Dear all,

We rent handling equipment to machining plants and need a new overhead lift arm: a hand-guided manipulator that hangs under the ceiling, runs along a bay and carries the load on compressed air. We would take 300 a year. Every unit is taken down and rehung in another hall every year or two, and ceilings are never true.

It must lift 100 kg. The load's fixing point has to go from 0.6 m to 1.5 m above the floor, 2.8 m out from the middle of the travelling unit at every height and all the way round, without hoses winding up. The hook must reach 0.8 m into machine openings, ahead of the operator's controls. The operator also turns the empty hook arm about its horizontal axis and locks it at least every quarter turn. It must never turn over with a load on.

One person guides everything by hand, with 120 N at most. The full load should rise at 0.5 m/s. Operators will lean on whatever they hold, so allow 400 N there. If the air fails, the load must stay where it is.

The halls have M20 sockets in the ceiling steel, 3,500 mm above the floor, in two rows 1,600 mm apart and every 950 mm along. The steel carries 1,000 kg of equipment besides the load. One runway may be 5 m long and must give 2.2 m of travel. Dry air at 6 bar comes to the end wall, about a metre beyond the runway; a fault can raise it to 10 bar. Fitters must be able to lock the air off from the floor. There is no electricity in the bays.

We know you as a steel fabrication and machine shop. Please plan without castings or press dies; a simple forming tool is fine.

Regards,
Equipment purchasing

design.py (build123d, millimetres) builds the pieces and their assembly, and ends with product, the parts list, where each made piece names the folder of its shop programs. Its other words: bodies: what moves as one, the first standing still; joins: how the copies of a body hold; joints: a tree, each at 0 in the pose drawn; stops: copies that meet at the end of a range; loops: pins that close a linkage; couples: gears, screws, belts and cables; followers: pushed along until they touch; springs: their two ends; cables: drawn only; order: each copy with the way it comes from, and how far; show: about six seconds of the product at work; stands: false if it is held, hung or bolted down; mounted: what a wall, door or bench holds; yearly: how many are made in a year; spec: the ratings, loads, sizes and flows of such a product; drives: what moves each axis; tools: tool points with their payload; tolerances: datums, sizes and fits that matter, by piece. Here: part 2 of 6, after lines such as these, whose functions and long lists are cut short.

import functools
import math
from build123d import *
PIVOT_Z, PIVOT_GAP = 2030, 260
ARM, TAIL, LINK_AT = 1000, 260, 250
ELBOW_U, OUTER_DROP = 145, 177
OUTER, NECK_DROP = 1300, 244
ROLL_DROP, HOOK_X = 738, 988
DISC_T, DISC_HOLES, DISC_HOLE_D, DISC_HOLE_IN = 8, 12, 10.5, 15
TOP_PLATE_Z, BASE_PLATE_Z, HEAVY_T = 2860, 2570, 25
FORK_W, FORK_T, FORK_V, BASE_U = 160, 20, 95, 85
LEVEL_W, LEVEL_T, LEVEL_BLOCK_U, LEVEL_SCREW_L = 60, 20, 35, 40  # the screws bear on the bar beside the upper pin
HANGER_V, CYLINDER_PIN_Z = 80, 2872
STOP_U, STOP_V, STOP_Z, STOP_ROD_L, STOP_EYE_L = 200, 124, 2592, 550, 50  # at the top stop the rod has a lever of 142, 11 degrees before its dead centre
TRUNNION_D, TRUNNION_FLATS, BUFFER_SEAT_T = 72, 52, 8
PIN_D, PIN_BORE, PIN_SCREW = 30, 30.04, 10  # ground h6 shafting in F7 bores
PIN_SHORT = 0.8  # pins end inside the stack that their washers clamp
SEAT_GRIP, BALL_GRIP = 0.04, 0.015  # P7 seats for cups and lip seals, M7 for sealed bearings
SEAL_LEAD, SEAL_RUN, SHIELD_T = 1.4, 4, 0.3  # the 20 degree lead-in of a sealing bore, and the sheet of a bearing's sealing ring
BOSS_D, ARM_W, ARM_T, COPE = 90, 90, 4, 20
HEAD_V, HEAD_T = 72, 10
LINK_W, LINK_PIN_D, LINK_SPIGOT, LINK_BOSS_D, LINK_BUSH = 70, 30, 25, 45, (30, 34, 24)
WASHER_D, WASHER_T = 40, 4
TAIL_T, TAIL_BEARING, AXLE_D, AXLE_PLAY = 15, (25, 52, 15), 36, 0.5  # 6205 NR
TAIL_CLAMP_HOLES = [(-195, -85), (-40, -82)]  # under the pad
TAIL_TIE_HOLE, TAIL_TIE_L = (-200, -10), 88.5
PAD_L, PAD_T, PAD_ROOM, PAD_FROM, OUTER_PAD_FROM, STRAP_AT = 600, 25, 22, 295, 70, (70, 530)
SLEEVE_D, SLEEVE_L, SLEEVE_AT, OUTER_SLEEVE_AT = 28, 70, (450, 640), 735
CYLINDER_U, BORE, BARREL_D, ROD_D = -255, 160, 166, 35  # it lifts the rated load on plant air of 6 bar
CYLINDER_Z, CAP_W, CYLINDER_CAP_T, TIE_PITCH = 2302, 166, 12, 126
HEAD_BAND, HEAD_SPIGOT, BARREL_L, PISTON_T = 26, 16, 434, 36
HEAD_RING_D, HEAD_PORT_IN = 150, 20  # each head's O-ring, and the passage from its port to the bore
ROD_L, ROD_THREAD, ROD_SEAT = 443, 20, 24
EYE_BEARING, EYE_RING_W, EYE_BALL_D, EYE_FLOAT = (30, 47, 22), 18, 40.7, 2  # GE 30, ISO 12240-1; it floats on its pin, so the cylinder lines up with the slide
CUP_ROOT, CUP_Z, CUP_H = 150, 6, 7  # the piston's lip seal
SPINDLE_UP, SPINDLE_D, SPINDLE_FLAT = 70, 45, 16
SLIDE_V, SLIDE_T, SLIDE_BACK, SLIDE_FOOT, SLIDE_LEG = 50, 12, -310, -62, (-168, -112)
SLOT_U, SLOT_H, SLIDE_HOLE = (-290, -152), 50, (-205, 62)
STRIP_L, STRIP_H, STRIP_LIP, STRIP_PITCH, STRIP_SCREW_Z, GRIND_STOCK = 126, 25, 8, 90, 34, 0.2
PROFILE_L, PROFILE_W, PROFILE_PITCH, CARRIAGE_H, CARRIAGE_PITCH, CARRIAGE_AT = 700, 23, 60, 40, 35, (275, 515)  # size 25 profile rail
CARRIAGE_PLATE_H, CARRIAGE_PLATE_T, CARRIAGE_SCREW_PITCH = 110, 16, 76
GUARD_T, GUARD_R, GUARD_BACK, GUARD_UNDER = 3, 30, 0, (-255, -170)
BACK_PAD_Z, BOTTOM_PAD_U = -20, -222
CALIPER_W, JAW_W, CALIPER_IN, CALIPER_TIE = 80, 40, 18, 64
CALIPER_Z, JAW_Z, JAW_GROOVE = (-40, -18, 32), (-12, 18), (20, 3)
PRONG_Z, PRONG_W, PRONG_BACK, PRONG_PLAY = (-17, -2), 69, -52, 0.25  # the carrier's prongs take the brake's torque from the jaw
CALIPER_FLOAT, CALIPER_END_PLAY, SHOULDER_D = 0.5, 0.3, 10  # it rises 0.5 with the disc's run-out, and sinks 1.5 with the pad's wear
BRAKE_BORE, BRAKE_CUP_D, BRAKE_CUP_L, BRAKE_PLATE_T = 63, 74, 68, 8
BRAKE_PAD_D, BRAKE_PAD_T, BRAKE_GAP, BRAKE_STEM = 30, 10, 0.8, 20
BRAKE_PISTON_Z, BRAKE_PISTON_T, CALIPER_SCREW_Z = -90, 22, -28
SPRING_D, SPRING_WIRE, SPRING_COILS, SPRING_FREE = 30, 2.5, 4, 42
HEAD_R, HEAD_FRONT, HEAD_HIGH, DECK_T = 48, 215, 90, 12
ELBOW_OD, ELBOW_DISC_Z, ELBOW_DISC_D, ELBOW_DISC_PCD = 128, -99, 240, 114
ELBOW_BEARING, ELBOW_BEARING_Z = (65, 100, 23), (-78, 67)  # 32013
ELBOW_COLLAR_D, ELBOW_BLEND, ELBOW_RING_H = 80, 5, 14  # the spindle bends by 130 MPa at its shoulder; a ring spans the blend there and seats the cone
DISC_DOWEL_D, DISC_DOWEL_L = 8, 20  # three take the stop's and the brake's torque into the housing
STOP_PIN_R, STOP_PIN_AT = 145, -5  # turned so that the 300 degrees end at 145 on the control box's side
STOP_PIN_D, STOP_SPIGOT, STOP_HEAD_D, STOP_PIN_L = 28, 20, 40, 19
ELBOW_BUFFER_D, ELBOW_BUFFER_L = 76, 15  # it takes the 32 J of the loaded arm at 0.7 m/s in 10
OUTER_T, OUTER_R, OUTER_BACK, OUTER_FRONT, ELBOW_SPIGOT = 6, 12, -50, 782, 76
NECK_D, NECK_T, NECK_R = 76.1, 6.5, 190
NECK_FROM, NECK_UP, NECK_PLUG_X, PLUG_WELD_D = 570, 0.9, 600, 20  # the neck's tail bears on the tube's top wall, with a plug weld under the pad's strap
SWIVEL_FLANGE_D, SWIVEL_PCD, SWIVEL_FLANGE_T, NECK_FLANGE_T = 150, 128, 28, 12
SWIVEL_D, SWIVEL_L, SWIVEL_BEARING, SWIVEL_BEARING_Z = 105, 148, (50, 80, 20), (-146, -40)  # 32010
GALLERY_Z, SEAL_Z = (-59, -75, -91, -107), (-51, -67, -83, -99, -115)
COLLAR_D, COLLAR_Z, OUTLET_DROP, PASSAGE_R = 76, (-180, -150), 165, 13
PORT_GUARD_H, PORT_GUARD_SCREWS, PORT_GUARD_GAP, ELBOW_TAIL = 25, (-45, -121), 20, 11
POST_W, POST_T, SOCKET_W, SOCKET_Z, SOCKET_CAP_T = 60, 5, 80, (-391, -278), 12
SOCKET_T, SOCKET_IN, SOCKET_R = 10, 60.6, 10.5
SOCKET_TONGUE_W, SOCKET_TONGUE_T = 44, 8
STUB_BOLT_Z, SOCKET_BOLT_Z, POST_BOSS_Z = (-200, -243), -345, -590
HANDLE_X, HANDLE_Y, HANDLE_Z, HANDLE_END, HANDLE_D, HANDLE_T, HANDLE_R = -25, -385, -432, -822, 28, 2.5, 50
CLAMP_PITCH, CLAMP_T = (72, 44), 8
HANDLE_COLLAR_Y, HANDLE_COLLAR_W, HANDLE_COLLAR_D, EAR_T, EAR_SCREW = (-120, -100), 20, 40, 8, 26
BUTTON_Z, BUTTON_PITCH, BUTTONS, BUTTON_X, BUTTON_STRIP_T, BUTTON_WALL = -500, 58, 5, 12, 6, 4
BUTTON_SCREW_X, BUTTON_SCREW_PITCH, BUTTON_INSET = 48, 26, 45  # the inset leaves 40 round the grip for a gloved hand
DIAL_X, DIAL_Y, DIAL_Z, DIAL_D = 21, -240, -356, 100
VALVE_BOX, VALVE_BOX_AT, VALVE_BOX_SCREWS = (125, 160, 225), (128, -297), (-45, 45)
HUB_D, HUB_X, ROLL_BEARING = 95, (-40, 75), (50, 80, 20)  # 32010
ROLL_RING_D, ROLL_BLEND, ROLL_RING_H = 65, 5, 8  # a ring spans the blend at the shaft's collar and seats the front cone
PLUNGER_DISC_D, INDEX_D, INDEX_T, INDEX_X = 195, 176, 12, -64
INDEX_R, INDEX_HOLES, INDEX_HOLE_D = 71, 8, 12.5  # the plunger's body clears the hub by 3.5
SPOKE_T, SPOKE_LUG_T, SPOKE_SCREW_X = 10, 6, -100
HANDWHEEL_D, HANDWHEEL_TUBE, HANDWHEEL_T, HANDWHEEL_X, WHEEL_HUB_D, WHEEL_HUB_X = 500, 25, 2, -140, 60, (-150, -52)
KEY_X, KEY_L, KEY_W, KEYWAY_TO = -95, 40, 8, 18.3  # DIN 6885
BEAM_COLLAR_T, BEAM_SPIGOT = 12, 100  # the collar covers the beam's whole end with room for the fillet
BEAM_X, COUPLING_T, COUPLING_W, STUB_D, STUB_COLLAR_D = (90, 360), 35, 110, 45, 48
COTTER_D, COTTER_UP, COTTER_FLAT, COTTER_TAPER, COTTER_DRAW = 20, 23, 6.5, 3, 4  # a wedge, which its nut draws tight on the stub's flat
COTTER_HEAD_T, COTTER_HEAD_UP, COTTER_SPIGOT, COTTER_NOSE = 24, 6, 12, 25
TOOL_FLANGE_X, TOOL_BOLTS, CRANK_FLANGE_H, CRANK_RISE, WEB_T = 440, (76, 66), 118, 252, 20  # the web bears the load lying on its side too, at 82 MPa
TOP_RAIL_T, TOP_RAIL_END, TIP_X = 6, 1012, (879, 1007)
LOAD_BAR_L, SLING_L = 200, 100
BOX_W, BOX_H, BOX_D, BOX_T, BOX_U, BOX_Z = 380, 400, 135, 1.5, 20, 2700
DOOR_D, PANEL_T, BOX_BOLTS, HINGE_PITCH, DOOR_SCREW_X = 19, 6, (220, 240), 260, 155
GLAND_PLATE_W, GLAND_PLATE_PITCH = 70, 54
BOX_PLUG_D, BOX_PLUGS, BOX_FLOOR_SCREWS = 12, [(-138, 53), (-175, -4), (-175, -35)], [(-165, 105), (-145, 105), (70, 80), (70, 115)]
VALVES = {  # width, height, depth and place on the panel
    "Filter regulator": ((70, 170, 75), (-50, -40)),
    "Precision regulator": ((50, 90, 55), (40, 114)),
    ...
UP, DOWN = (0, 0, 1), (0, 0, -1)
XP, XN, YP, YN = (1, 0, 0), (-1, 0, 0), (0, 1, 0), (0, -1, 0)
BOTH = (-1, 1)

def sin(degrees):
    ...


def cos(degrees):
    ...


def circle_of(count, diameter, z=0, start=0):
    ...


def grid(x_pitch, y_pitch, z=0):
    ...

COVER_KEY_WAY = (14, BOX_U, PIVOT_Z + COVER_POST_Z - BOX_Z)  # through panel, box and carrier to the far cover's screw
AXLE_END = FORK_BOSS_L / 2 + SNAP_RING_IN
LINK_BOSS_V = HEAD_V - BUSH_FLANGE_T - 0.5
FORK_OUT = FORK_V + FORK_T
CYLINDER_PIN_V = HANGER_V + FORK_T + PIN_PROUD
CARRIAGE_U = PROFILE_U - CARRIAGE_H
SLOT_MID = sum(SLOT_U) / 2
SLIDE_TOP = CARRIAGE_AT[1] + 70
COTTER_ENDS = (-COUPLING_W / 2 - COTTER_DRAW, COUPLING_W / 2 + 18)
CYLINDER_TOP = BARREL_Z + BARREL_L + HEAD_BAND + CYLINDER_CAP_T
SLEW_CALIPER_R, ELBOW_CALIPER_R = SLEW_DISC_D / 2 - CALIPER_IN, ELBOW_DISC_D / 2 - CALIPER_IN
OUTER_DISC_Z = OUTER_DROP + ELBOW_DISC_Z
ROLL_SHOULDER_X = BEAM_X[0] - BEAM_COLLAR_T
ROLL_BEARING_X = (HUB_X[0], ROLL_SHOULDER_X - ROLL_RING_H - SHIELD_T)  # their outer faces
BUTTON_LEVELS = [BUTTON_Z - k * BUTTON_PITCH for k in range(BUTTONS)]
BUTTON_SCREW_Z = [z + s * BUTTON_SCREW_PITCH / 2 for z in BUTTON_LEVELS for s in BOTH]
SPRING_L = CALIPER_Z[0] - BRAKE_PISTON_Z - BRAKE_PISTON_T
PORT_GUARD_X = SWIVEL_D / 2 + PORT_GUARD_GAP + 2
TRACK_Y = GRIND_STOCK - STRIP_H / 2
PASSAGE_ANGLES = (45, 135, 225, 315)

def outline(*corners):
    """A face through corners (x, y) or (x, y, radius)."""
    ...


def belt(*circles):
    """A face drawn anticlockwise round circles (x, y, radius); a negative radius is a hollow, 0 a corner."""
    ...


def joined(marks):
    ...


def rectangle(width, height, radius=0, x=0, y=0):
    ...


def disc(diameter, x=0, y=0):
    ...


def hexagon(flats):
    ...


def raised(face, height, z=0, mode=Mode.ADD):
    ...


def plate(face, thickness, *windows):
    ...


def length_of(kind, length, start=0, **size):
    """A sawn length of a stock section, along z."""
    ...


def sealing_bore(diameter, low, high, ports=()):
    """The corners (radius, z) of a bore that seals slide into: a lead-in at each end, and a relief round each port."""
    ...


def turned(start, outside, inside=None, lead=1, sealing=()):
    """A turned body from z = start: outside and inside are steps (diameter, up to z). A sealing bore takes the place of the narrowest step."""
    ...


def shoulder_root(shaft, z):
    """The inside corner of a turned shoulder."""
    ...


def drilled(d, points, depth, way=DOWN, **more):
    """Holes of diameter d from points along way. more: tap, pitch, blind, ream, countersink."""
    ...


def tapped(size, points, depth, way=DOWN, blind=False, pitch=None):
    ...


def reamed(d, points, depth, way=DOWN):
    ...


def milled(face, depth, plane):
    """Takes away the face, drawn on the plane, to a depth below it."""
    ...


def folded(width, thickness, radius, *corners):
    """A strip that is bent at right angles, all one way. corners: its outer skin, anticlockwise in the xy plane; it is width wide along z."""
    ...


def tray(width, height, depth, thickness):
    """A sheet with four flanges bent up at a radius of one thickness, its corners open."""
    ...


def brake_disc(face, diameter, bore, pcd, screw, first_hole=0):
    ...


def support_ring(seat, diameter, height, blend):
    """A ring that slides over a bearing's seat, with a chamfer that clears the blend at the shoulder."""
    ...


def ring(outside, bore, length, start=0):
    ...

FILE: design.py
def end_holes(low, high):
    tapped(PIN_SCREW, [(0, 0, high)], 20, blind=True)
    tapped(PIN_SCREW, [(0, 0, low)], 20, UP, blind=True)


def pivot_pin(half):
    """Ground shafting, tapped for the screws of its end washers."""
    with BuildPart() as pin:
        turned(-half, [(PIN_D, half)])
        end_holes(-half, half)
    return pin.part


def make_fork_pin():
    return pivot_pin(FORK_OUT + LEVEL_T - PIN_SHORT)


def make_head_pin():
    return pivot_pin(HEAD_V + HEAD_T - PIN_SHORT)


def make_cylinder_pin():
    return pivot_pin(CYLINDER_PIN_V)


def make_link_boss():
    half, (_, seat, length) = LINK_BOSS_V, LINK_BUSH
    with BuildPart() as boss:
        turned(-half, [(LINK_BOSS_D, half)], [(seat, length + 1 - half), (seat - 3, half - length - 1), (seat, half)], lead=0.5)
    return boss.part


def link_pin(far):
    """Of ground bar, f7 as sold. One link plate is clamped on its shoulder; it passes through the other at its full size."""
    near = PIN_SHORT - HEAD_V - HEAD_T
    with BuildPart() as pin:
        turned(near, [(LINK_SPIGOT - 0.03, -HEAD_V), (LINK_PIN_D, far)], lead=0.5)
        end_holes(near, far)
    return pin.part


def make_link_pin():
    return link_pin(HEAD_V + HEAD_T + 0.3)


def make_stop_link_pin():
    return link_pin(STOP_V + HEAVY_T / 2 + 0.3)


def make_link_plate():
    with BuildPart() as link:
        plate(belt((0, 0, LINK_W / 2), (0, PIVOT_GAP, LINK_W / 2)), HEAD_T)
        reamed(LINK_SPIGOT, [(0, 0, HEAD_T)], HEAD_T)
        reamed(PIN_BORE, [(0, PIVOT_GAP, HEAD_T)], HEAD_T)
    return link.part


def make_tail_plate():
    with BuildPart() as tail:
        plate(belt((-TAIL, 0, 47), (-190, -62, 42), (-115, -80, 47), (-25, -50, 47), (0, 0, 64), (-105, 75, -55), (-190, 55, -38)), TAIL_T, disc(BOSS_D + 0.4))
        reamed(TAIL_BEARING[1] - BALL_GRIP, [(-TAIL, 0, TAIL_T)], TAIL_T)
        drilled(12, [(*TAIL_TIE_HOLE, TAIL_T)], TAIL_T)
        drilled(6.6, [(x, y, TAIL_T) for x, y in TAIL_CLAMP_HOLES], TAIL_T)
    return tail.part


TAIL_PAD = [(-272, -42, 3), (-206, -100, 42), (-115, -128, 47), (-8, -94, 3), (-18, -66, 3), (-115, -96, 20), (-192, -73, 15), (-243, -30, 3)]


def make_tail_pad():
    with BuildPart() as pad:
        plate(outline(*TAIL_PAD), 3)
    return pad.part


def make_roller_axle():
    half = AXLE_END
    shoulder = half - TAIL_BEARING[2]
    with BuildPart() as axle:
        turned(0.25 - half, [(TAIL_BEARING[0], -shoulder), (32, 3 - shoulder), (AXLE_D - AXLE_PLAY, shoulder - 3), (32, shoulder), (TAIL_BEARING[0], half - 0.25)])
        end_holes(0.25 - half, half - 0.25)
    return axle.part


def make_arm_pad():
    half, low = ARM_W / 2 + PAD_T, -ARM_W / 2 - PAD_ROOM - PAD_T
    with BuildPart() as pad:
        folded(PAD_L, PAD_T, PAD_T, (-half, ARM_W / 2), (-half, low), (half, low), (half, ARM_W / 2))
    return pad.part


def make_conduit_sleeve():
    with BuildPart() as sleeve:
        length_of("tube", SLEEVE_L, -SLEEVE_L / 2, d=SLEEVE_D, wall=2)
    return sleeve.part


# Travel stop
def make_stop_trunnion():
    half = STOP_V - FORK_V - 0.5
    with BuildPart() as trunnion:
        turned(-half - HEAVY_T - 1, [(LINK_PIN_D - 0.08, -half), (TRUNNION_D, half)])
        for side in BOTH:  # seats of the buffers
            milled(rectangle(TRUNNION_D, 2 * half), (TRUNNION_D - TRUNNION_FLATS) / 2, Plane((side * TRUNNION_D / 2, 0, 0), x_dir=YP, z_dir=(side, 0, 0)))
        drilled(17, [(TRUNNION_FLATS / 2, 0, 0)], TRUNNION_FLATS, XN)
        tapped(PIN_SCREW, [(0, 0, -half - HEAVY_T - 1)], 18, UP, blind=True)
    return trunnion.part


def make_stop_eye():
    with BuildPart() as eye:
        plate(outline((-25, -25, 25), (25, -25, 25), (25, STOP_EYE_L, 8), (-25, STOP_EYE_L, 8)), HEAVY_T)
        reamed(PIN_BORE, [(0, 0, HEAVY_T)], HEAVY_T)
        tapped(16, [(0, STOP_EYE_L, HEAVY_T / 2)], 24, YN, blind=True)
    return eye.part


def make_stop_spacer():
    return ring(WASHER_D, LINK_PIN_D + 0.5, STOP_V - HEAVY_T / 2 - HEAD_V - HEAD_T - 0.2)


def make_buffer_seat():
    """A wide nut that backs a buffer."""
    with BuildPart() as seat:
        plate(hexagon(46), BUFFER_SEAT_T)
        tapped(16, [(0, 0, BUFFER_SEAT_T)], BUFFER_SEAT_T)
    return seat.part


# Cylinder
def make_cylinder_barrel():
    with BuildPart() as barrel:
        turned(0, [(BARREL_D, BARREL_L)], [(BORE, BARREL_L)], lead=0.5, sealing=sealing_bore(BORE, 0, BARREL_L))  # honed cylinder tube, faced square
    return barrel.part


def cylinder_cap(*windows):
    with BuildPart() as cap:
        plate(rectangle(CAP_W, CAP_W, (CAP_W - TIE_PITCH) / 2), CYLINDER_CAP_T, *windows)
        drilled(11, grid(TIE_PITCH, TIE_PITCH, CYLINDER_CAP_T), CYLINDER_CAP_T)
    return cap.part


def make_rod_cap():
    return cylinder_cap(disc(ROD_D + 5))


def make_top_cap():
    return cylinder_cap()


def cylinder_head(inside):
    groove = HEAD_BAND + 5
    with BuildPart() as head:
        turned(0, [(BARREL_D, HEAD_BAND), (BORE - 0.3, groove), (BORE - 8.2, groove + 6.6), (BORE - 0.3, HEAD_BAND + HEAD_SPIGOT)], inside)
        tapped(16, [(0, BARREL_D / 2, HEAD_BAND / 2)], 18, YN, blind=True, pitch=1.5)
        drilled(10, [(0, BARREL_D / 2 - HEAD_PORT_IN, HEAD_BAND + HEAD_SPIGOT)], HEAD_SPIGOT + HEAD_BAND / 2)
    return head.part


def make_rod_head():
    return cylinder_head([(45 - SEAT_GRIP, 7), (ROD_D + 1, 12), (ROD_D + 4, HEAD_BAND + HEAD_SPIGOT)])


def make_top_head():
    return cylinder_head([(0, 18), (44, HEAD_BAND + HEAD_SPIGOT)])


def make_cylinder_lug():
    low = CYLINDER_TOP - CYLINDER_PIN_Z
    with BuildPart() as lug:
        plate(outline((-42, low), (42, low), (42, 42, 42), (-42, 42, 42)), FORK_T)
        reamed(EYE_BEARING[1] - SEAT_GRIP, [(0, 0, FORK_T)], FORK_T)
    return lug.part


def make_eye_spacer():
    """It stands round the pin, clear of it, and ends the eye's float."""
    with BuildPart() as spacer:
        length_of("tube", HANGER_V - EYE_BEARING[2] / 2 - EYE_FLOAT, d=WASHER_D, wall=4)
    return spacer.part


def make_piston():
    with BuildPart() as piston:
        turned(0, [(BORE - 0.6, CUP_Z), (CUP_ROOT, CUP_Z + CUP_H + 0.5), (BORE - 0.6, 20), (BORE - 3.1, 27.5), (BORE - 0.6, PISTON_T)], [(ROD_SEAT, PISTON_T)])
    return piston.part


def make_piston_rod():
    """Of chromed rod, f7 as sold."""
    seat = [(ROD_SEAT - 0.04, ROD_L + 14), (ROD_SEAT - 3.2, ROD_L + 16.8), (ROD_SEAT - 0.04, ROD_L + PISTON_T - 4)]  # with a groove for the ring that seals the piston's bore
    with BuildPart() as rod:
        turned(-28, [(ROD_THREAD, -4), (ROD_THREAD - 2.5, 0), (ROD_D, ROD_L), *seat, (ROD_THREAD - 2.5, ROD_L + PISTON_T), (ROD_THREAD, ROD_L + PISTON_T + 20)])
        drilled(8, [(-ROD_D / 2, 0, 20)], ROD_D, XP)
    return rod.part


# Slide
def make_cross_spindle():
    half = SLIDE_V + SLIDE_T - PIN_SHORT
    with BuildPart() as spindle:
        turned(-half, [(LINK_SPIGOT - 0.03, -SLIDE_V), (SPINDLE_D, SLIDE_V), (LINK_SPIGOT - 0.03, half)])
        milled(rectangle(SPINDLE_D, 40), 10, Plane((SPINDLE_FLAT + 10, 0, 0), x_dir=YP, z_dir=XP))
        tapped(ROD_THREAD, [(SPINDLE_FLAT, 0, 0)], SPINDLE_FLAT + SPINDLE_D / 2, XN, pitch=1.5)
        end_holes(-half, half)
    return spindle.part


def make_slide_plate():
    back, front = SLIDE_LEG
    shape = outline((SLIDE_BACK, SLIDE_FOOT, GUARD_R), (-130, SLIDE_FOOT, 10), (front, -30, 20), (front, SLIDE_TOP, 10), (back, SLIDE_TOP, 10), (back, 85, 20),
                    (-212, 85, 20), (-235, 110, 30), (-280, 100, 30), (SLIDE_BACK, 35, 30))
    with BuildPart() as slide:
        plate(shape, SLIDE_T, rectangle(SLOT_U[1] - SLOT_U[0], SLOT_H, 4, SLOT_MID))
        reamed(LINK_SPIGOT, [(CYLINDER_U, SPINDLE_UP, SLIDE_T)], SLIDE_T)
        drilled(10, [(*SLIDE_HOLE, SLIDE_T)], SLIDE_T)
        drilled(9, [(CARRIAGE_U - CARRIAGE_PLATE_T / 2, z + s * CARRIAGE_SCREW_PITCH / 2, SLIDE_T) for z in CARRIAGE_AT for s in BOTH], SLIDE_T)
        tapped(6, [(SLOT_MID + x, y, SLIDE_T) for x, y, _ in grid(STRIP_PITCH, 2 * STRIP_SCREW_Z)], SLIDE_T)
        tapped(5, [(SLIDE_BACK, GUARD_BACK, SLIDE_T / 2)], 9, XP, blind=True)
        tapped(5, [(u, SLIDE_FOOT, SLIDE_T / 2) for u in GUARD_UNDER], 9, YP, blind=True)
    return slide.part


def make_slot_strip():
    """Hardened; its tongue lines the slot, and its wide face is the track."""
    tongue, wide = (SLOT_H - AXLE_D) / 2, SLIDE_T + STRIP_LIP
    with BuildPart() as strip:
        length_of("rect", STRIP_L, -STRIP_L / 2, w=wide, h=STRIP_H)
        milled(rectangle(wide, STRIP_L), GRIND_STOCK, Plane((0, -STRIP_H / 2, 0), x_dir=XP, z_dir=YN))
        milled(rectangle(STRIP_H, STRIP_L, x=TRACK_Y + tongue + STRIP_H / 2), SLIDE_T, Plane((-wide / 2, 0, 0), x_dir=YP, z_dir=XN))
        drilled(6.6, [(wide / 2, TRACK_Y + STRIP_SCREW_Z - AXLE_D / 2, s * STRIP_PITCH / 2) for s in BOTH], STRIP_LIP, XN, countersink=13.44)
    return strip.part


def make_carriage_plate():
    with BuildPart() as carrier:
        length_of("rect", CARRIAGE_PLATE_H, -CARRIAGE_PLATE_H / 2, w=CARRIAGE_PLATE_T, h=2 * SLIDE_V)
        drilled(6.6, [(-CARRIAGE_PLATE_T / 2, y, z) for y, z, _ in grid(CARRIAGE_PITCH, CARRIAGE_PITCH)], CARRIAGE_PLATE_T, XP)
        for side in BOTH:
            tapped(8, [(0, side * SLIDE_V, s * CARRIAGE_SCREW_PITCH / 2) for s in BOTH], 16, (0, -side, 0), blind=True)
    return carrier.part


def make_slide_guard():
    back, under, edge = SLIDE_BACK - GUARD_T, SLIDE_FOOT - GUARD_T, SLIDE_V + SLIDE_T / 2
    with BuildPart() as guard:
        folded(2 * (SLIDE_V + SLIDE_T) + 6, GUARD_T, GUARD_R, (back, 30), (back, under), (-140, under))
        drilled(5.5, [(back, GUARD_BACK, s * edge) for s in BOTH], GUARD_T, XP)
        drilled(5.5, [(u, under, s * edge) for u in GUARD_UNDER for s in BOTH], GUARD_T, YP)
    return guard.part


def bump_pad(length, heads):
    edge = SLIDE_V + SLIDE_T / 2
    with BuildPart() as pad:
        plate(rectangle(length, 146, 8), PAD_T, *[disc(18, x, s * edge) for x in heads for s in BOTH])
    return pad.part


def make_back_pad():
    return bump_pad(140, [GUARD_BACK - BACK_PAD_Z])


def make_bottom_pad():
    return bump_pad(170, [u - BOTTOM_PAD_U for u in GUARD_UNDER])


# Brake calipers. Each floats on two shoulder screws between the prongs of its carrier, its upper pad lying on the disc, so that both pads bite
def make_caliper_carrier():
    tip, half, gap, root = CALIPER_W / 2, PRONG_W / 2, JAW_W / 2 + PRONG_PLAY, -JAW_W / 2 - 3
    with BuildPart() as carrier:
        plate(outline((PRONG_BACK, -half), (tip, -half, 4), (tip, -gap, 2), (root, -gap, 2.5), (root, gap, 2.5), (tip, gap, 2), (tip, half, 4), (PRONG_BACK, half)), PRONG_Z[1] - PRONG_Z[0])
    return carrier.part


def make_caliper_body():
    low, base, top = CALIPER_Z
    half, jaw = CALIPER_W / 2, JAW_W / 2
    with BuildPart() as body:
        length_of("rect", top - low, low, w=CALIPER_W, h=CALIPER_W)
        for side in BOTH:
            milled(rectangle(CALIPER_W, half - jaw, y=side * (half + jaw) / 2), top - base, Plane.XY.offset(top))
        milled(rectangle(half - jaw, CALIPER_W, x=-(half + jaw) / 2), top - base, Plane.XY.offset(top))
        milled(rectangle(JAW_W, JAW_Z[1] - JAW_Z[0], y=sum(JAW_Z) / 2), JAW_W, Plane((0, -jaw, 0), x_dir=XP, z_dir=YN))
        milled(rectangle(CALIPER_W, top - low), CALIPER_END_PLAY, Plane((-half, 0, (top + low) / 2), x_dir=YP, z_dir=XN))
        milled(rectangle(JAW_GROOVE[0], top - low), JAW_GROOVE[1], Plane((half, 0, (top + low) / 2), x_dir=YP, z_dir=XP))
        reamed(BRAKE_STEM, [(0, 0, low)], JAW_Z[0] - low, UP)
        drilled(6.6, [(0, 0, top)], top - JAW_Z[1])
        drilled(SHOULDER_D + 2, [(half, s * jaw, CALIPER_SCREW_Z + 1 - CALIPER_FLOAT) for s in BOTH], CALIPER_W, XN)
        tapped(6, grid(CALIPER_TIE, CALIPER_TIE, low), base - low, UP)
    return body.part


def make_brake_cup():
    with BuildPart() as cup:
        turned(0, [(BRAKE_CUP_D, BRAKE_CUP_L)], [(0, 12), (BRAKE_BORE, BRAKE_CUP_L)])
        tapped(8, [(0, 0, 0)], 12, UP)
        tapped(5, [(0, -BRAKE_CUP_D / 2, 15)], 6, YP)
        drilled(3, [(0, BRAKE_CUP_D / 2, BRAKE_CUP_L - 8)], 6, YN)
    return cup.part


def make_brake_plate():
    with BuildPart() as end:
        plate(rectangle(CALIPER_W, CALIPER_W, 6), BRAKE_PLATE_T, disc(10))
        drilled(6.6, grid(CALIPER_TIE, CALIPER_TIE, BRAKE_PLATE_T), BRAKE_PLATE_T)
    return end.part


def make_brake_piston():
    stem = -BRAKE_GAP - BRAKE_PAD_T - BRAKE_PISTON_Z
    with BuildPart() as piston:
        turned(0, [(BRAKE_BORE - 0.3, 8), (BRAKE_BORE - 5.9, 12.7), (BRAKE_BORE - 0.3, BRAKE_PISTON_T), (BRAKE_STEM - 0.08, stem)])
        tapped(6, [(0, 0, stem)], 12, blind=True)
    return piston.part


def make_brake_spring():
    with BuildPart() as spring:
        raised(Face(disc(SPRING_D).outer_wire(), [disc(SPRING_D - 2 * SPRING_WIRE).outer_wire()]), SPRING_L)
    return spring.part


# Head and elbow
def make_head_plate():
    with BuildPart() as side:
        plate(belt((0, 0, HEAD_R), (HEAD_FRONT - 3, 3 - HEAD_R, 3), (HEAD_FRONT - 10, HEAD_HIGH - 2, 10), (0, PIVOT_GAP, HEAD_R)), HEAD_T)
        reamed(PIN_BORE, [(0, z, HEAD_T) for z in (0, PIVOT_GAP)], HEAD_T)
    return side.part


def make_head_deck():
    with BuildPart() as deck:
        plate(outline((-90, -HEAD_V), (HEAD_FRONT - ELBOW_U, -HEAD_V), (HEAD_FRONT - ELBOW_U, HEAD_V), (-90, HEAD_V)), DECK_T, disc(ELBOW_OD + 0.3))
    return deck.part


def make_head_front():
    with BuildPart() as front:
        plate(rectangle(2 * HEAD_V, HEAD_HIGH + HEAD_R - 2 * DECK_T), 4)
    return front.part


def make_elbow_housing():
    (lower, upper), (_, seat, width) = ELBOW_BEARING_Z, ELBOW_BEARING
    low, top = ELBOW_DISC_Z + DISC_T, upper + width + 3
    with BuildPart() as housing:
        turned(low, [(ELBOW_OD, top)], [(seat - SEAT_GRIP, lower + width), (seat - 9, upper), (seat - SEAT_GRIP, top)])
        tapped(6, circle_of(6, ELBOW_DISC_PCD, low), 11, UP, blind=True)
        drilled(DISC_DOWEL_D - BALL_GRIP, circle_of(3, ELBOW_DISC_PCD, low, 30), DISC_DOWEL_L - DISC_T + 3, UP, ream=DISC_DOWEL_D - BALL_GRIP, blind=True)
    return housing.part


def make_elbow_disc():
    face = belt((0, 0, ELBOW_DISC_D / 2), (STOP_PIN_R - 3, -53, -30), (STOP_PIN_R, 0, 22), (STOP_PIN_R - 3, 53, -30))  # with an ear for the stop pin
    with BuildPart() as brake:
        brake_disc(face, ELBOW_DISC_D, ELBOW_COLLAR_D + 4, ELBOW_DISC_PCD, 6)
        reamed(DISC_DOWEL_D, circle_of(3, ELBOW_DISC_PCD, DISC_T, 30), DISC_T)
        reamed(STOP_SPIGOT, [(STOP_PIN_R, 0, DISC_T)], DISC_T)
    return brake.part

def make_elbow_stop_pin():
    """It hangs by its spigot under the disc with a buffer round it, which meets the caliper's steel carrier at both ends of the range."""
    top = 0.5 - DISC_T
    with BuildPart() as pin:
        turned(top, [(STOP_SPIGOT - 0.08, 0), (STOP_PIN_D, ELBOW_BUFFER_L + 1), (STOP_HEAD_D, STOP_PIN_L)], lead=0.5)
        tapped(10, [(0, 0, top)], STOP_PIN_L - top, UP)
    return pin.part


def make_elbow_spindle():
    (lower, upper), (seat, _, width) = ELBOW_BEARING_Z, ELBOW_BEARING
    top, shoulder = upper + width + 15, lower - ELBOW_RING_H
    with BuildPart() as spindle:
        turned(-OUTER_DROP - ARM_W / 2 - 5, [(ELBOW_SPIGOT, ARM_W / 2 - OUTER_DROP), (ELBOW_COLLAR_D, shoulder), (seat, lower + width + 2), (seat - 1, upper - 2), (seat, upper + width - 7),
                                             (seat - 3.5, upper + width - 2), (seat, top)], [(25, top)])
        fillet(shoulder_root(spindle, shoulder), ELBOW_BLEND)
    return spindle.part


def make_elbow_support_ring():  # the lip seal runs on it
    with BuildPart() as support:
        support_ring(ELBOW_BEARING[0], ELBOW_COLLAR_D, ELBOW_RING_H, ELBOW_BLEND)
    return support.part


# Outer arm
def make_outer_tube():
    with BuildPart() as tube:
        length_of("box", OUTER_FRONT - OUTER_BACK, OUTER_BACK, w=ARM_W, h=ARM_W, wall=OUTER_T, r=OUTER_R)
        milled(disc(ELBOW_SPIGOT + 0.2), ARM_W, Plane((0, ARM_W / 2, 0), z_dir=YP))
        drilled(PLUG_WELD_D, [(0, ARM_W / 2, NECK_PLUG_X)], OUTER_T, YN)  # filled by the plug weld
    return tube.part


def make_outer_back_plate():
    thickness, screw, top = ELBOW_CALIPER_R - CALIPER_W / 2 + OUTER_BACK, OUTER_DISC_Z + CALIPER_SCREW_Z, OUTER_DISC_Z + PRONG_Z[0]
    with BuildPart() as back:
        plate(outline((-ARM_W / 2, -ARM_W / 2, 10), (ARM_W / 2, -ARM_W / 2, 10), (ARM_W / 2, top, 3), (-ARM_W / 2, top, 3)), thickness)
        tapped(8, [(s * JAW_W / 2, screw, thickness) for s in BOTH], thickness)
    return back.part


def make_outer_front_plate():
    with BuildPart() as front:
        plate(rectangle(ARM_W, ARM_W, 10), 8, disc(NECK_D + 0.3, 0, NECK_UP))
    return front.part


def bent_tube(diameter, wall, path):
    section = Face(disc(diameter).outer_wire(), [disc(diameter - 2 * wall).outer_wire()])
    sweep(section.moved(Plane(path @ 0, z_dir=path % 0).location), path)


def elbow_path(run, drop, radius):
    """Along x, then down."""
    start, end = Vector(run - radius, 0, 0), Vector(run, 0, -radius)
    return Wire([Edge.make_line((0, 0, 0), start), Edge.make_tangent_arc(start, XP, end), Edge.make_line(end, (run, 0, -drop))])


NECK_RUN, NECK_FALL = OUTER - NECK_FROM, NECK_UP + NECK_DROP - 4


def make_gooseneck():
    with BuildPart() as neck:
        bent_tube(NECK_D, NECK_T, elbow_path(NECK_RUN, NECK_FALL, NECK_R))
    return neck.part


def make_neck_flange():
    with BuildPart() as flange:
        plate(disc(SWIVEL_FLANGE_D), NECK_FLANGE_T, disc(NECK_D + 0.3))
        tapped(8, circle_of(6, SWIVEL_PCD, NECK_FLANGE_T, 30), NECK_FLANGE_T)
    return flange.part


# Swivel with its four-passage air union
def make_swivel_housing():
    (lower, upper), (shaft, seat, width) = SWIVEL_BEARING_Z, SWIVEL_BEARING
    with BuildPart() as housing:
        turned(-SWIVEL_L, [(SWIVEL_D, -SWIVEL_FLANGE_T), (SWIVEL_FLANGE_D, 0)], [(seat - SEAT_GRIP, lower + width), (72, lower + width + 3), (shaft + 0.2, upper - 3), (72, upper), (seat - SEAT_GRIP, 0)],
               sealing=sealing_bore(shaft + 0.2, lower + width + 3, upper - 3, GALLERY_Z))
        drilled(9, circle_of(6, SWIVEL_PCD, 0, 30), SWIVEL_FLANGE_T)
        drilled(4.2, [(SWIVEL_D / 2, 0, z) for z in GALLERY_Z], (SWIVEL_D - shaft) / 2 + 0.2, XN)
        tapped(5, [(SWIVEL_D / 2, 0, z) for z in GALLERY_Z], 8, XN)
        tapped(4, [(SWIVEL_D / 2, 0, z) for z in PORT_GUARD_SCREWS], 10, XN, blind=True)
    return housing.part


def make_swivel_shaft():
    (lower, upper), (seat, _, width) = SWIVEL_BEARING_Z, SWIVEL_BEARING
    top, steps = -5, [(seat - 0.08, COLLAR_Z[0]), (COLLAR_D, COLLAR_Z[1]), (62, lower - SHIELD_T)]
    for z in sorted(GALLERY_Z + SEAL_Z):
        half, root = (2.35, seat - 5.6) if z in SEAL_Z else (2.5, seat - 3)
        steps += [(seat, z - half), (root, z + half)]
    with BuildPart() as shaft:
        turned(-262, steps + [(seat, upper + width - 3), (seat - 2.6, upper + width + 1), (seat, top)])
        for angle, z in zip(PASSAGE_ANGLES, GALLERY_Z):
            inward = (-cos(angle), -sin(angle), 0)
            drilled(12.5, [(PASSAGE_R * cos(angle), PASSAGE_R * sin(angle), top)], OUTLET_DROP + top + 3, blind=True)
            tapped(14, [(PASSAGE_R * cos(angle), PASSAGE_R * sin(angle), top)], 12, pitch=1.5)
            drilled(4, [((seat - 3) / 2 * cos(angle), (seat - 3) / 2 * sin(angle), z)], (seat - 3) / 2 - PASSAGE_R, inward)
            drilled(4.2, [(COLLAR_D / 2 * cos(angle), COLLAR_D / 2 * sin(angle), -OUTLET_DROP)], COLLAR_D / 2 - PASSAGE_R, inward)
            tapped(5, [(COLLAR_D / 2 * cos(angle), COLLAR_D / 2 * sin(angle), -OUTLET_DROP)], 8, inward)
        drilled(10.5, [(seat / 2, 0, z) for z in STUB_BOLT_Z], seat, XN)
    return shaft.part


def make_port_guard():
    with BuildPart() as guard:
        length_of("channel", 90, -128, w=40, h=PORT_GUARD_H, wall=2)
        drilled(4.5, [(0, 0, z) for z in PORT_GUARD_SCREWS], 2, YP)
        drilled(6, [(20, PORT_GUARD_X - SWIVEL_D / 2 - ELBOW_TAIL, z) for z in GALLERY_Z], 2, XN)
    return guard.part


# Tool post
def make_upper_post():
    low = SOCKET_Z[1] + SOCKET_CAP_T
    with BuildPart() as post:
        length_of("box", COLLAR_Z[0] - low, low, w=POST_W, h=POST_W, wall=SOCKET_T, r=15)
        milled(disc(SWIVEL_BEARING[0] - 0.6), COLLAR_Z[0] - low, Plane.XY.offset(COLLAR_Z[0]))
        reamed(SWIVEL_BEARING[0], [(0, 0, COLLAR_Z[0])], COLLAR_Z[0] - low - 2)  # seat of the swivel shaft, bored after welding
        drilled(10.5, [(POST_W / 2, 0, z) for z in STUB_BOLT_Z], POST_W, XN)
    return post.part


def make_socket_cap():
    with BuildPart() as cap:
        plate(rectangle(SOCKET_W, SOCKET_W, 15), SOCKET_CAP_T)
    return cap.part


def make_post_socket():
    with BuildPart() as socket:
        length_of("box", SOCKET_Z[1] - SOCKET_Z[0], SOCKET_Z[0], w=SOCKET_W, h=SOCKET_W, wall=SOCKET_T, r=15)
        milled(rectangle(SOCKET_IN, SOCKET_IN, SOCKET_R), SOCKET_Z[1] - SOCKET_Z[0], Plane.XY.offset(SOCKET_Z[1]))
        drilled(16.5, [(SOCKET_W / 2, 0, SOCKET_BOLT_Z)], SOCKET_W, XN)
    return socket.part


def make_socket_tongue():
    half, low, high = SOCKET_TONGUE_W / 2, SOCKET_Z[0] + 10, SOCKET_Z[1] - 6
    with BuildPart() as tongue:
        plate(outline((-half, low, half), (half, low, half), (half, high, 3), (-half, high, 3)), SOCKET_TONGUE_T, disc(17, 0, SOCKET_BOLT_Z))
    return tongue.part


def make_valve_box_bracket():
    y, z = VALVE_BOX_AT
    with BuildPart() as bracket:
        plate(outline((5, -315, 3), (y + 30, -360, 10), (y + 30, -235, 10), (60, -235, 10), (5, -282, 3)), 6)
        drilled(6.6, [(y, z + k, 6) for k in VALVE_BOX_SCREWS], 6)
    return bracket.part


def make_lower_post():
    low = math.ceil(math.sqrt((HUB_D / 2) ** 2 - (POST_W / 2 - POST_T) ** 2)) - ROLL_DROP
    with BuildPart() as post:
        length_of("box", SOCKET_Z[1] - low, low, w=POST_W, h=POST_W, wall=POST_T, r=10)
        milled(disc(HUB_D), POST_W, Plane((POST_W / 2, 0, -ROLL_DROP), z_dir=XP))
        drilled(16.5, [(POST_W / 2, 0, SOCKET_BOLT_Z)], POST_W, XN)
    return post.part


def make_post_boss():
    with BuildPart() as boss:
        plate(disc(36), 6, disc(14))
    return boss.part


def make_roll_hub():
    (back, front), (_, seat, width) = HUB_X, ROLL_BEARING
    with BuildPart() as hub:
        turned(back, [(HUB_D, front)], [(seat - SEAT_GRIP, back + width), (seat - 8, ROLL_BEARING_X[1] - width), (seat - SEAT_GRIP, front)])
    return hub.part


def make_hub_gusset():
    with BuildPart() as gusset:
        plate(outline((POST_W / 2, HUB_D / 2), (HUB_X[1] - 3, HUB_D / 2), (HUB_X[1] - 3, HUB_D / 2 + 10), (POST_W / 2 + 5, 105), (POST_W / 2, 105)), 10)
    return gusset.part


def make_plunger_disc():
    with BuildPart() as carrier:
        plate(disc(PLUNGER_DISC_D), DISC_T, disc(HUB_D + 0.4))
        tapped(20, [(0, -INDEX_R, DISC_T)], DISC_T, pitch=1.5)  # behind the hub
    return carrier.part


# Handle
def make_handle_clamp():
    with BuildPart() as clamp:
        plate(rectangle(CLAMP_PITCH[0] + 24, CLAMP_PITCH[1] + 24, 6), CLAMP_T)
        drilled(9, grid(*CLAMP_PITCH, CLAMP_T), CLAMP_T)
    return clamp.part


HANDLE_FROM = -POST_W / 2 - CLAMP_T
HANDLE_RUN, HANDLE_FALL = HANDLE_FROM - HANDLE_Y, HANDLE_Z - HANDLE_END


def make_handle_tube():
    with BuildPart() as handle:
        bent_tube(HANDLE_D, HANDLE_T, elbow_path(HANDLE_RUN, HANDLE_FALL, HANDLE_R))
    return handle.part


def make_handle_collar():  # half of a split collar, which its screws draw onto the tube; the handle runs through it in one length
    inner, outer, gap, ear = HANDLE_D / 2, HANDLE_COLLAR_D / 2, 1, EAR_SCREW + 8
    root, mouth = math.sqrt(outer ** 2 - EAR_T ** 2), math.sqrt(inner ** 2 - gap ** 2)
    ears = [[(Vector(x, s * ear), None, Vector(x, s * ear)) for x in (EAR_T, gap)[::s]] for s in BOTH]
    marks = [*ears[0], (Vector(EAR_T, -root), Vector(outer, 0), Vector(EAR_T, root)), *ears[1], (Vector(gap, mouth), Vector(inner, 0), Vector(gap, -mouth))]
    with BuildPart() as collar:
        plate(joined(marks), HANDLE_COLLAR_W)
        drilled(6.6, [(EAR_T, s * EAR_SCREW, HANDLE_COLLAR_W / 2) for s in BOTH], EAR_T - gap, XN)
    return collar.part


def make_button_strip():
    tube, last = HANDLE_X + HANDLE_D / 2, BUTTON_LEVELS[-1]
    shape = outline((tube, -462), (tube, -484), (6, -472, 8), (34, -472, 4), (34, last - 30, 10), (tube, HANDLE_END + 36), (tube, HANDLE_END + 6), (62, last - 38, 20), (62, -445, 20), (10, -445, 15))
    with BuildPart() as strip:
        plate(shape, BUTTON_STRIP_T)
        drilled(4.5, [(BUTTON_SCREW_X, z, BUTTON_STRIP_T) for z in BUTTON_SCREW_Z], BUTTON_STRIP_T)
    return strip.part


def make_button_spacer():  # behind the strip
    low, high = BUTTON_LEVELS[-1] - 24, BUTTON_Z + 24
    with BuildPart() as spacer:
        length_of("rect", high - low, low, w=25, h=BUTTON_INSET)
        drilled(5, [(0, -BUTTON_INSET / 2, z) for z in BUTTON_SCREW_Z], BUTTON_INSET, YP)
    return spacer.part


def make_button_holder():
    with BuildPart() as holder:
        length_of("channel", 48, -24, w=45, h=50, wall=BUTTON_WALL)
        drilled(22.5, [(0, 0, 0)], BUTTON_WALL, YP)  # 22 mm panel hole, IEC 60947-5-1
        tapped(4, [(22.5, BUTTON_SCREW_X - BUTTON_X, s * BUTTON_SCREW_PITCH / 2) for s in BOTH], BUTTON_WALL, XN)
    return holder.part


def make_dial_bracket():
    with BuildPart() as bracket:
        length_of("angle", 60, -30, w=60, h=90, wall=4)
        drilled(20.5, [(0, DIAL_Z - HANDLE_Z - HANDLE_D / 2, 0)], 4, XP)
    return bracket.part


DIAL_TICKS = [(38, 46, 15 * k - 60) for k in range(21)]


def make_dial():
    with BuildPart() as dial:
        plate(disc(DIAL_D), 3, disc(20.5))
        for inner, outer, angle in DIAL_TICKS:
            raised(rectangle(outer - inner, 0.3, x=(inner + outer) / 2).moved(Rot(0, 0, angle)), 0.3, 2.7, Mode.SUBTRACT)
    return dial.part


# Roll shaft, handwheel and crank
def make_roll_shaft():
    (back, front), (seat, _, width) = ROLL_BEARING_X, ROLL_BEARING
    end = WHEEL_HUB_X[0] + 0.5
    with BuildPart() as shaft:
        turned(end, [(29.97, WHEEL_HUB_X[1]), (seat, back + 1.5), (seat - 2.6, back + 5.5), (seat, back + width + 2), (seat - 1, front - width - 2), (seat, ROLL_SHOULDER_X),
                     (HUB_D, BEAM_X[0]), (POST_W - 2 * POST_T - 0.3, BEAM_X[0] + BEAM_SPIGOT)])
        fillet(shoulder_root(shaft, ROLL_SHOULDER_X), ROLL_BLEND)
        milled(rectangle(KEY_L, KEY_W, KEY_W / 2), 4, Plane((15, 0, KEY_X), x_dir=UP, z_dir=XP))  # DIN 6885 keyway
        tapped(PIN_SCREW, [(0, 0, end)], 20, UP, blind=True)
    return shaft.part


def make_roll_support_ring():
    with BuildPart() as support:
        support_ring(ROLL_BEARING[0], ROLL_RING_D, ROLL_RING_H, ROLL_BLEND)
    return support.part


def make_wheel_hub():
    first, last = WHEEL_HUB_X
    with BuildPart() as hub:
        turned(first, [(WHEEL_HUB_D, last)], [(30, last)])
        raised(rectangle(KEYWAY_TO, KEY_W, x=KEYWAY_TO / 2), last - first, first, Mode.SUBTRACT)  # DIN 6885 keyway
        for side, floor in ((-1, 15), (1, KEYWAY_TO)):
            tapped(8, [(side * WHEEL_HUB_D / 2, 0, SPOKE_SCREW_X)], WHEEL_HUB_D / 2 - floor + 0.6, (-side, 0, 0))
    return hub.part


def make_index_disc():
    """Its holes are reamed on the welded hub, from the hub's bore."""
    with BuildPart() as index:
        plate(disc(INDEX_D), INDEX_T, disc(WHEEL_HUB_D + 0.4))
        reamed(INDEX_HOLE_D, circle_of(INDEX_HOLES, 2 * INDEX_R, INDEX_T), INDEX_T)
    return index.part


def make_spoke_lug():  # a pair forms the yoke at the wheel's centre; it is screwed tight and does not rock
    root, tip = HANDWHEEL_X + SPOKE_T / 2, SPOKE_SCREW_X + 18
    with BuildPart() as lug:
        plate(outline((root, -22), (tip, -22, 14), (tip, 22, 14), (root, 22)), SPOKE_LUG_T)
        drilled(9, [(SPOKE_SCREW_X, 0, SPOKE_LUG_T)], SPOKE_LUG_T)
    return lug.part


def make_wheel_spoke():
    end = (HANDWHEEL_D - HANDWHEEL_TUBE) / 2 - 0.5
    with BuildPart() as spoke:
        plate(belt((0, 0, 44), (60, -35, -20), (end, -15, 0), (end, 15, 0), (60, 35, -20), (0, 0.001, 44), (-60, 35, -20), (-end, 15, 0), (-end, -15, 0), (-60, -35, -20)), SPOKE_T, disc(WHEEL_HUB_D + 0.4))
    return spoke.part


def make_handwheel_rim():
    with BuildPart() as rim:
        Torus(HANDWHEEL_D / 2, HANDWHEEL_TUBE / 2)
        Torus(HANDWHEEL_D / 2, HANDWHEEL_TUBE / 2 - HANDWHEEL_T, mode=Mode.SUBTRACT)
    return rim.part


def make_tool_beam():
    with BuildPart() as beam:
        length_of("box", BEAM_X[1] - BEAM_X[0], BEAM_X[0], w=POST_W, h=POST_W, wall=POST_T, r=10)
        drilled(5, [(-POST_W / 2, 0, sum(BEAM_X) / 2)], POST_T, XP)
        drilled(PLUG_WELD_D, [(-POST_W / 2, 0, BEAM_X[0] + BEAM_SPIGOT - PLUG_WELD_D)], POST_T, XP)  # filled by the plug weld to the spigot
    return beam.part


def make_coupling_block():
    with BuildPart() as block:
        length_of("rect", 96, -48, w=COUPLING_T, h=COUPLING_W)
        reamed(STUB_D, [(COUPLING_T / 2, 0, 0)], COUPLING_T, XN)
        reamed(COTTER_D + 0.04, [(0, -COUPLING_W / 2, COTTER_UP)], COUPLING_W, YP)  # F7
    return block.part


def make_cotter_head():
    with BuildPart() as head:
        length_of("rect", COTTER_HEAD_T, w=40, h=40)
        reamed(COTTER_SPIGOT - SEAT_GRIP, [(-COTTER_HEAD_UP, 0, COTTER_HEAD_T)], COTTER_HEAD_T)
    return head.part


def make_cotter():
    """Of bright bar, h9 as sold."""
    shoulder, tip = COTTER_ENDS
    wedge = Plane((COTTER_FLAT, 0, 0), x_dir=(-sin(COTTER_TAPER), 0, cos(COTTER_TAPER)), z_dir=(cos(COTTER_TAPER), 0, sin(COTTER_TAPER)))
    with BuildPart() as cotter:
        turned(shoulder - COTTER_HEAD_T, [(COTTER_SPIGOT, shoulder), (COTTER_D, COTTER_NOSE), (10, tip)])
        milled(rectangle(100, 2 * COTTER_D, x=COTTER_NOSE + 2 - 50), COTTER_D / 2, wedge.offset(COTTER_D / 2))
    return cotter.part


STUB_FLAT = (COTTER_UP - COTTER_FLAT) * cos(COTTER_TAPER)


def make_coupling_stub():
    """It is welded into its flange with its flat turned by the cotter's taper."""
    face = BEAM_X[1] + COUPLING_T
    with BuildPart() as stub:
        turned(BEAM_X[1] - 20, [(STUB_D - 0.05, face), (STUB_COLLAR_D, TOOL_FLANGE_X - 3)])
        milled(rectangle(STUB_D + 10, COTTER_D + 0.2), 10, Plane((STUB_FLAT + 10, 0, face - COUPLING_T / 2), x_dir=YP, z_dir=XP))
    return stub.part


def make_stub_flange():
    with BuildPart() as flange:
        plate(rectangle(TOOL_BOLTS[1] + 28, COUPLING_W, 5), 15, disc(STUB_COLLAR_D + 0.4))
        drilled(11, grid(*TOOL_BOLTS[::-1], 15), 15)
    return flange.part


def make_crank_flange():
    with BuildPart() as flange:
        plate(rectangle(CRANK_FLANGE_H, COUPLING_W, 3), 20)
        drilled(11, grid(*TOOL_BOLTS[::-1], 20), 20)
    return flange.part


def make_crank_web():
    root = TOOL_FLANGE_X + 20
    with BuildPart() as web:
        plate(outline((root, -45), (507, -45, 10), (940, 215, 5), (940, CRANK_RISE), (775, CRANK_RISE), (775, 226, 12), (480, 50, 10), (root, 50)), WEB_T)
    return web.part


def make_top_rail():
    back, top = TOOL_FLANGE_X + 4, CRANK_RISE + TOP_RAIL_T
    with BuildPart() as rail:
        folded(COUPLING_W, TOP_RAIL_T, 12, (TOP_RAIL_END, top), (back, top), (back, CRANK_FLANGE_H / 2))
        drilled(11, [(HOOK_X, top, 0)], TOP_RAIL_T, YN)
    return rail.part


def make_tip_plate():
    with BuildPart() as tip:
        plate(rectangle(TIP_X[1] - TIP_X[0], COUPLING_W - 12, 5, sum(TIP_X) / 2), 10)
        drilled(11, [(HOOK_X, 0, 10)], 10)
    return tip.part


# Load fitting
LOAD_SCREWS, LOAD_EYE_TOP = (-55, 55), 19


def make_load_bar():
    half = LOAD_BAR_L / 2
    with BuildPart() as bar:
        plate(outline((-half, 0, 3), (half, 0, 3), (half, 22, 3), (0, 30, 50), (-half, 22, 3)), 12, *[rectangle(18, 12, 6, s * (half - 22), 12) for s in BOTH])
        for z, way in ((12, DOWN), (0, UP)):
            drilled(12, [(0, LOAD_EYE_TOP - 6, z)], 6, way, countersink=16)  # spares the rope
        tapped(6, [(x, 0, 6) for x in LOAD_SCREWS], 12, YP, blind=True)
    return bar.part


def make_load_claw():
    half = LOAD_BAR_L / 2
    with BuildPart() as claw:
        folded(40, 6, 10, (half, -45), (half, 0), (-half, 0), (-half, -45))
        drilled(6.6, [(x, 0, 0) for x in LOAD_SCREWS], 6, YN)
        drilled(10.5, [(-half, -32, 0)], 6, XP)
        drilled(10.5, [(half, -32, 0)], 6, XN)
    return claw.part


def make_load_tongue():
    with BuildPart() as tongue:
        plate(outline((-66, 0), (-66, -16, 5), (-35, -50, 15), (55, -56, 15), (76, -32, 5), (76, 0)), 6)
    return tongue.part


# Control box
BOX_HOLES = [((-100, -BOX_H / 2, 75), YP), ((-30, -BOX_H / 2, 45), YP), ((130, BOX_H / 2, 45), YN), ((165, BOX_H / 2, 100), YN)]


def gland_plate_holes(y):
    (x, _, z), _ = BOX_HOLES[0]
    return [(x + a, y, z + b) for a, b, _ in grid(GLAND_PLATE_PITCH, GLAND_PLATE_PITCH)]


def hinge_holes(x, z):
    return [(x, s * HINGE_PITCH / 2 + k * 8, z) for s in BOTH for k in BOTH]


def make_control_box():  # its corners stay open
    with BuildPart() as box:
        tray(BOX_W, BOX_H, BOX_D, BOX_T)
        drilled(9, grid(*BOX_BOLTS, BOX_T), BOX_T)
        drilled(COVER_KEY_WAY[0], [(*COVER_KEY_WAY[1:], BOX_T)], BOX_T)
        for point, way in BOX_HOLES:
            drilled(25, [point], BOX_T, way)
        drilled(2.7, hinge_holes(-BOX_W / 2, BOX_D - 10), BOX_T, XP)
        drilled(2.7, gland_plate_holes(-BOX_H / 2) + [(x, -BOX_H / 2, z) for x, z in BOX_FLOOR_SCREWS], BOX_T, YP)
        drilled(BOX_PLUG_D, [(x, y, BOX_T) for x, y in BOX_PLUGS], BOX_T)
    return box.part


def make_gland_plate():
    with BuildPart() as gland:
        plate(rectangle(GLAND_PLATE_W, GLAND_PLATE_W, 4), BOX_T, disc(25.5))
        drilled(4, grid(GLAND_PLATE_PITCH, GLAND_PLATE_PITCH, BOX_T), BOX_T)
    return gland.part


def make_box_door():
    with BuildPart() as door:
        tray(BOX_W, BOX_H, DOOR_D, BOX_T)
        drilled(6.6, [(-DOOR_SCREW_X, 0, BOX_T)], BOX_T)
        drilled(2.7, hinge_holes(BOX_W / 2, DOOR_D - 9), BOX_T, XN)
    return door.part


def valve_screws(name, z=0):
    (width, height, _), (x, y) = VALVES[name]
    return [(x + s * (width / 2 - 7), y + s * (height / 2 - 7), z) for s in BOTH]


def make_valve_panel():
    with BuildPart() as panel:
        plate(rectangle(BOX_W - 50, BOX_H - 60, 10), PANEL_T, disc(*COVER_KEY_WAY), disc(BOX_PLUG_D + 4, *BOX_PLUGS[0]))
        drilled(9, grid(*BOX_BOLTS, PANEL_T), PANEL_T)
        tapped(5, [point for name in VALVES for point in valve_screws(name, PANEL_T)], PANEL_T)
        tapped(6, [(DOOR_SCREW_X, 0, PANEL_T)], PANEL_T)
    return panel.part


# Standard parts
FLATS = {5: 8, 6: 10, 8: 13, 10: 16, 12: 18, 16: 24, 20: 30}
HEX_HEAD = {6: 4, 8: 5.3, 10: 6.4, 12: 7.5, 16: 10, 20: 12.5}
CAP_HEAD = {4: (7, 3), 5: (8.5, 4), 6: (10, 5), 8: (13, 6), 10: (16, 8)}
NUT_HEIGHT = {6: 5.2, 8: 6.8, 10: 8.4, 12: 10.8, 16: 14.8, 20: 18}


def spun(*corners):
    revolve(Face(Wire.make_polygon([(r, 0, z) for r, z in corners])), Axis.Z)


def rod(diameter, low, high, mode=Mode.ADD):
    raised(disc(diameter), high - low, low, mode)


def rod_along(diameter, point, way, length, mode=Mode.ADD):
    add(Solid.make_cylinder(diameter / 2, length, Plane(point, z_dir=way)), mode=mode)


def shank(d, length):
    return [(0, -length), (d / 2 - 0.6, -length), (d / 2, 0.6 - length)]


@functools.cache
def hex_bolt(d, length):
    with BuildPart() as bolt:
        spun(*shank(d, length), (d / 2, 0), (0, 0))
        raised(hexagon(FLATS[d]), HEX_HEAD[d])
    return bolt.part


@functools.cache
def cap_screw(d, length):
    head, key = CAP_HEAD[d]
    with BuildPart() as screw:
        spun(*shank(d, length), (d / 2, 0), (head / 2, 0), (head / 2, 0.9 * d), (0.45 * head, d), (0, d))
        raised(hexagon(key), d, 0.45 * d, Mode.SUBTRACT)
    return screw.part


@functools.cache
def button_screw(d, length):
    head, high, key = {3.5: (7, 2.6, 2), 5: (9.5, 2.75, 3), 6: (10.5, 3.3, 4)}[d]
    with BuildPart() as screw:
        spun(*shank(d, length), (d / 2, 0), (head / 2, 0), (head / 2, 0.15 * high), (0.42 * head, 0.55 * high), (0.25 * head, high), (0, high))
        raised(hexagon(key), high, 0.4 * high, Mode.SUBTRACT)
    return screw.part


@functools.cache
def sunk_screw(d, length):
    with BuildPart() as screw:
        spun(*shank(d, length), (d / 2, -0.62 * d), (1.12 * d, 0), (0, 0))
        raised(hexagon(d / 2 + 1), d, -0.4 * d, Mode.SUBTRACT)
    return screw.part


def shoulder_screw():
    with BuildPart() as screw:
        spun(*shank(8, CALIPER_W + 13), (4, -CALIPER_W), (SHOULDER_D / 2, -CALIPER_W), (SHOULDER_D / 2, 0), (8, 0), (8, 6.4), (7.4, 7), (0, 7))
        raised(hexagon(5), 7, 2.5, Mode.SUBTRACT)
    return screw.part


@functools.cache
def stud(d, length, key=0):
    with BuildPart() as thread:
        spun(*shank(d, length), (d / 2, 0), (0, 0))
        if key:
            raised(hexagon(key), 6, -6, Mode.SUBTRACT)
    return thread.part


@functools.cache
def nut(d, height=None, flats=None):
    with BuildPart() as part:
        raised(Face(hexagon(flats or FLATS[d]).outer_wire(), [disc(d).outer_wire()]), height or NUT_HEIGHT[d])
    return part.part
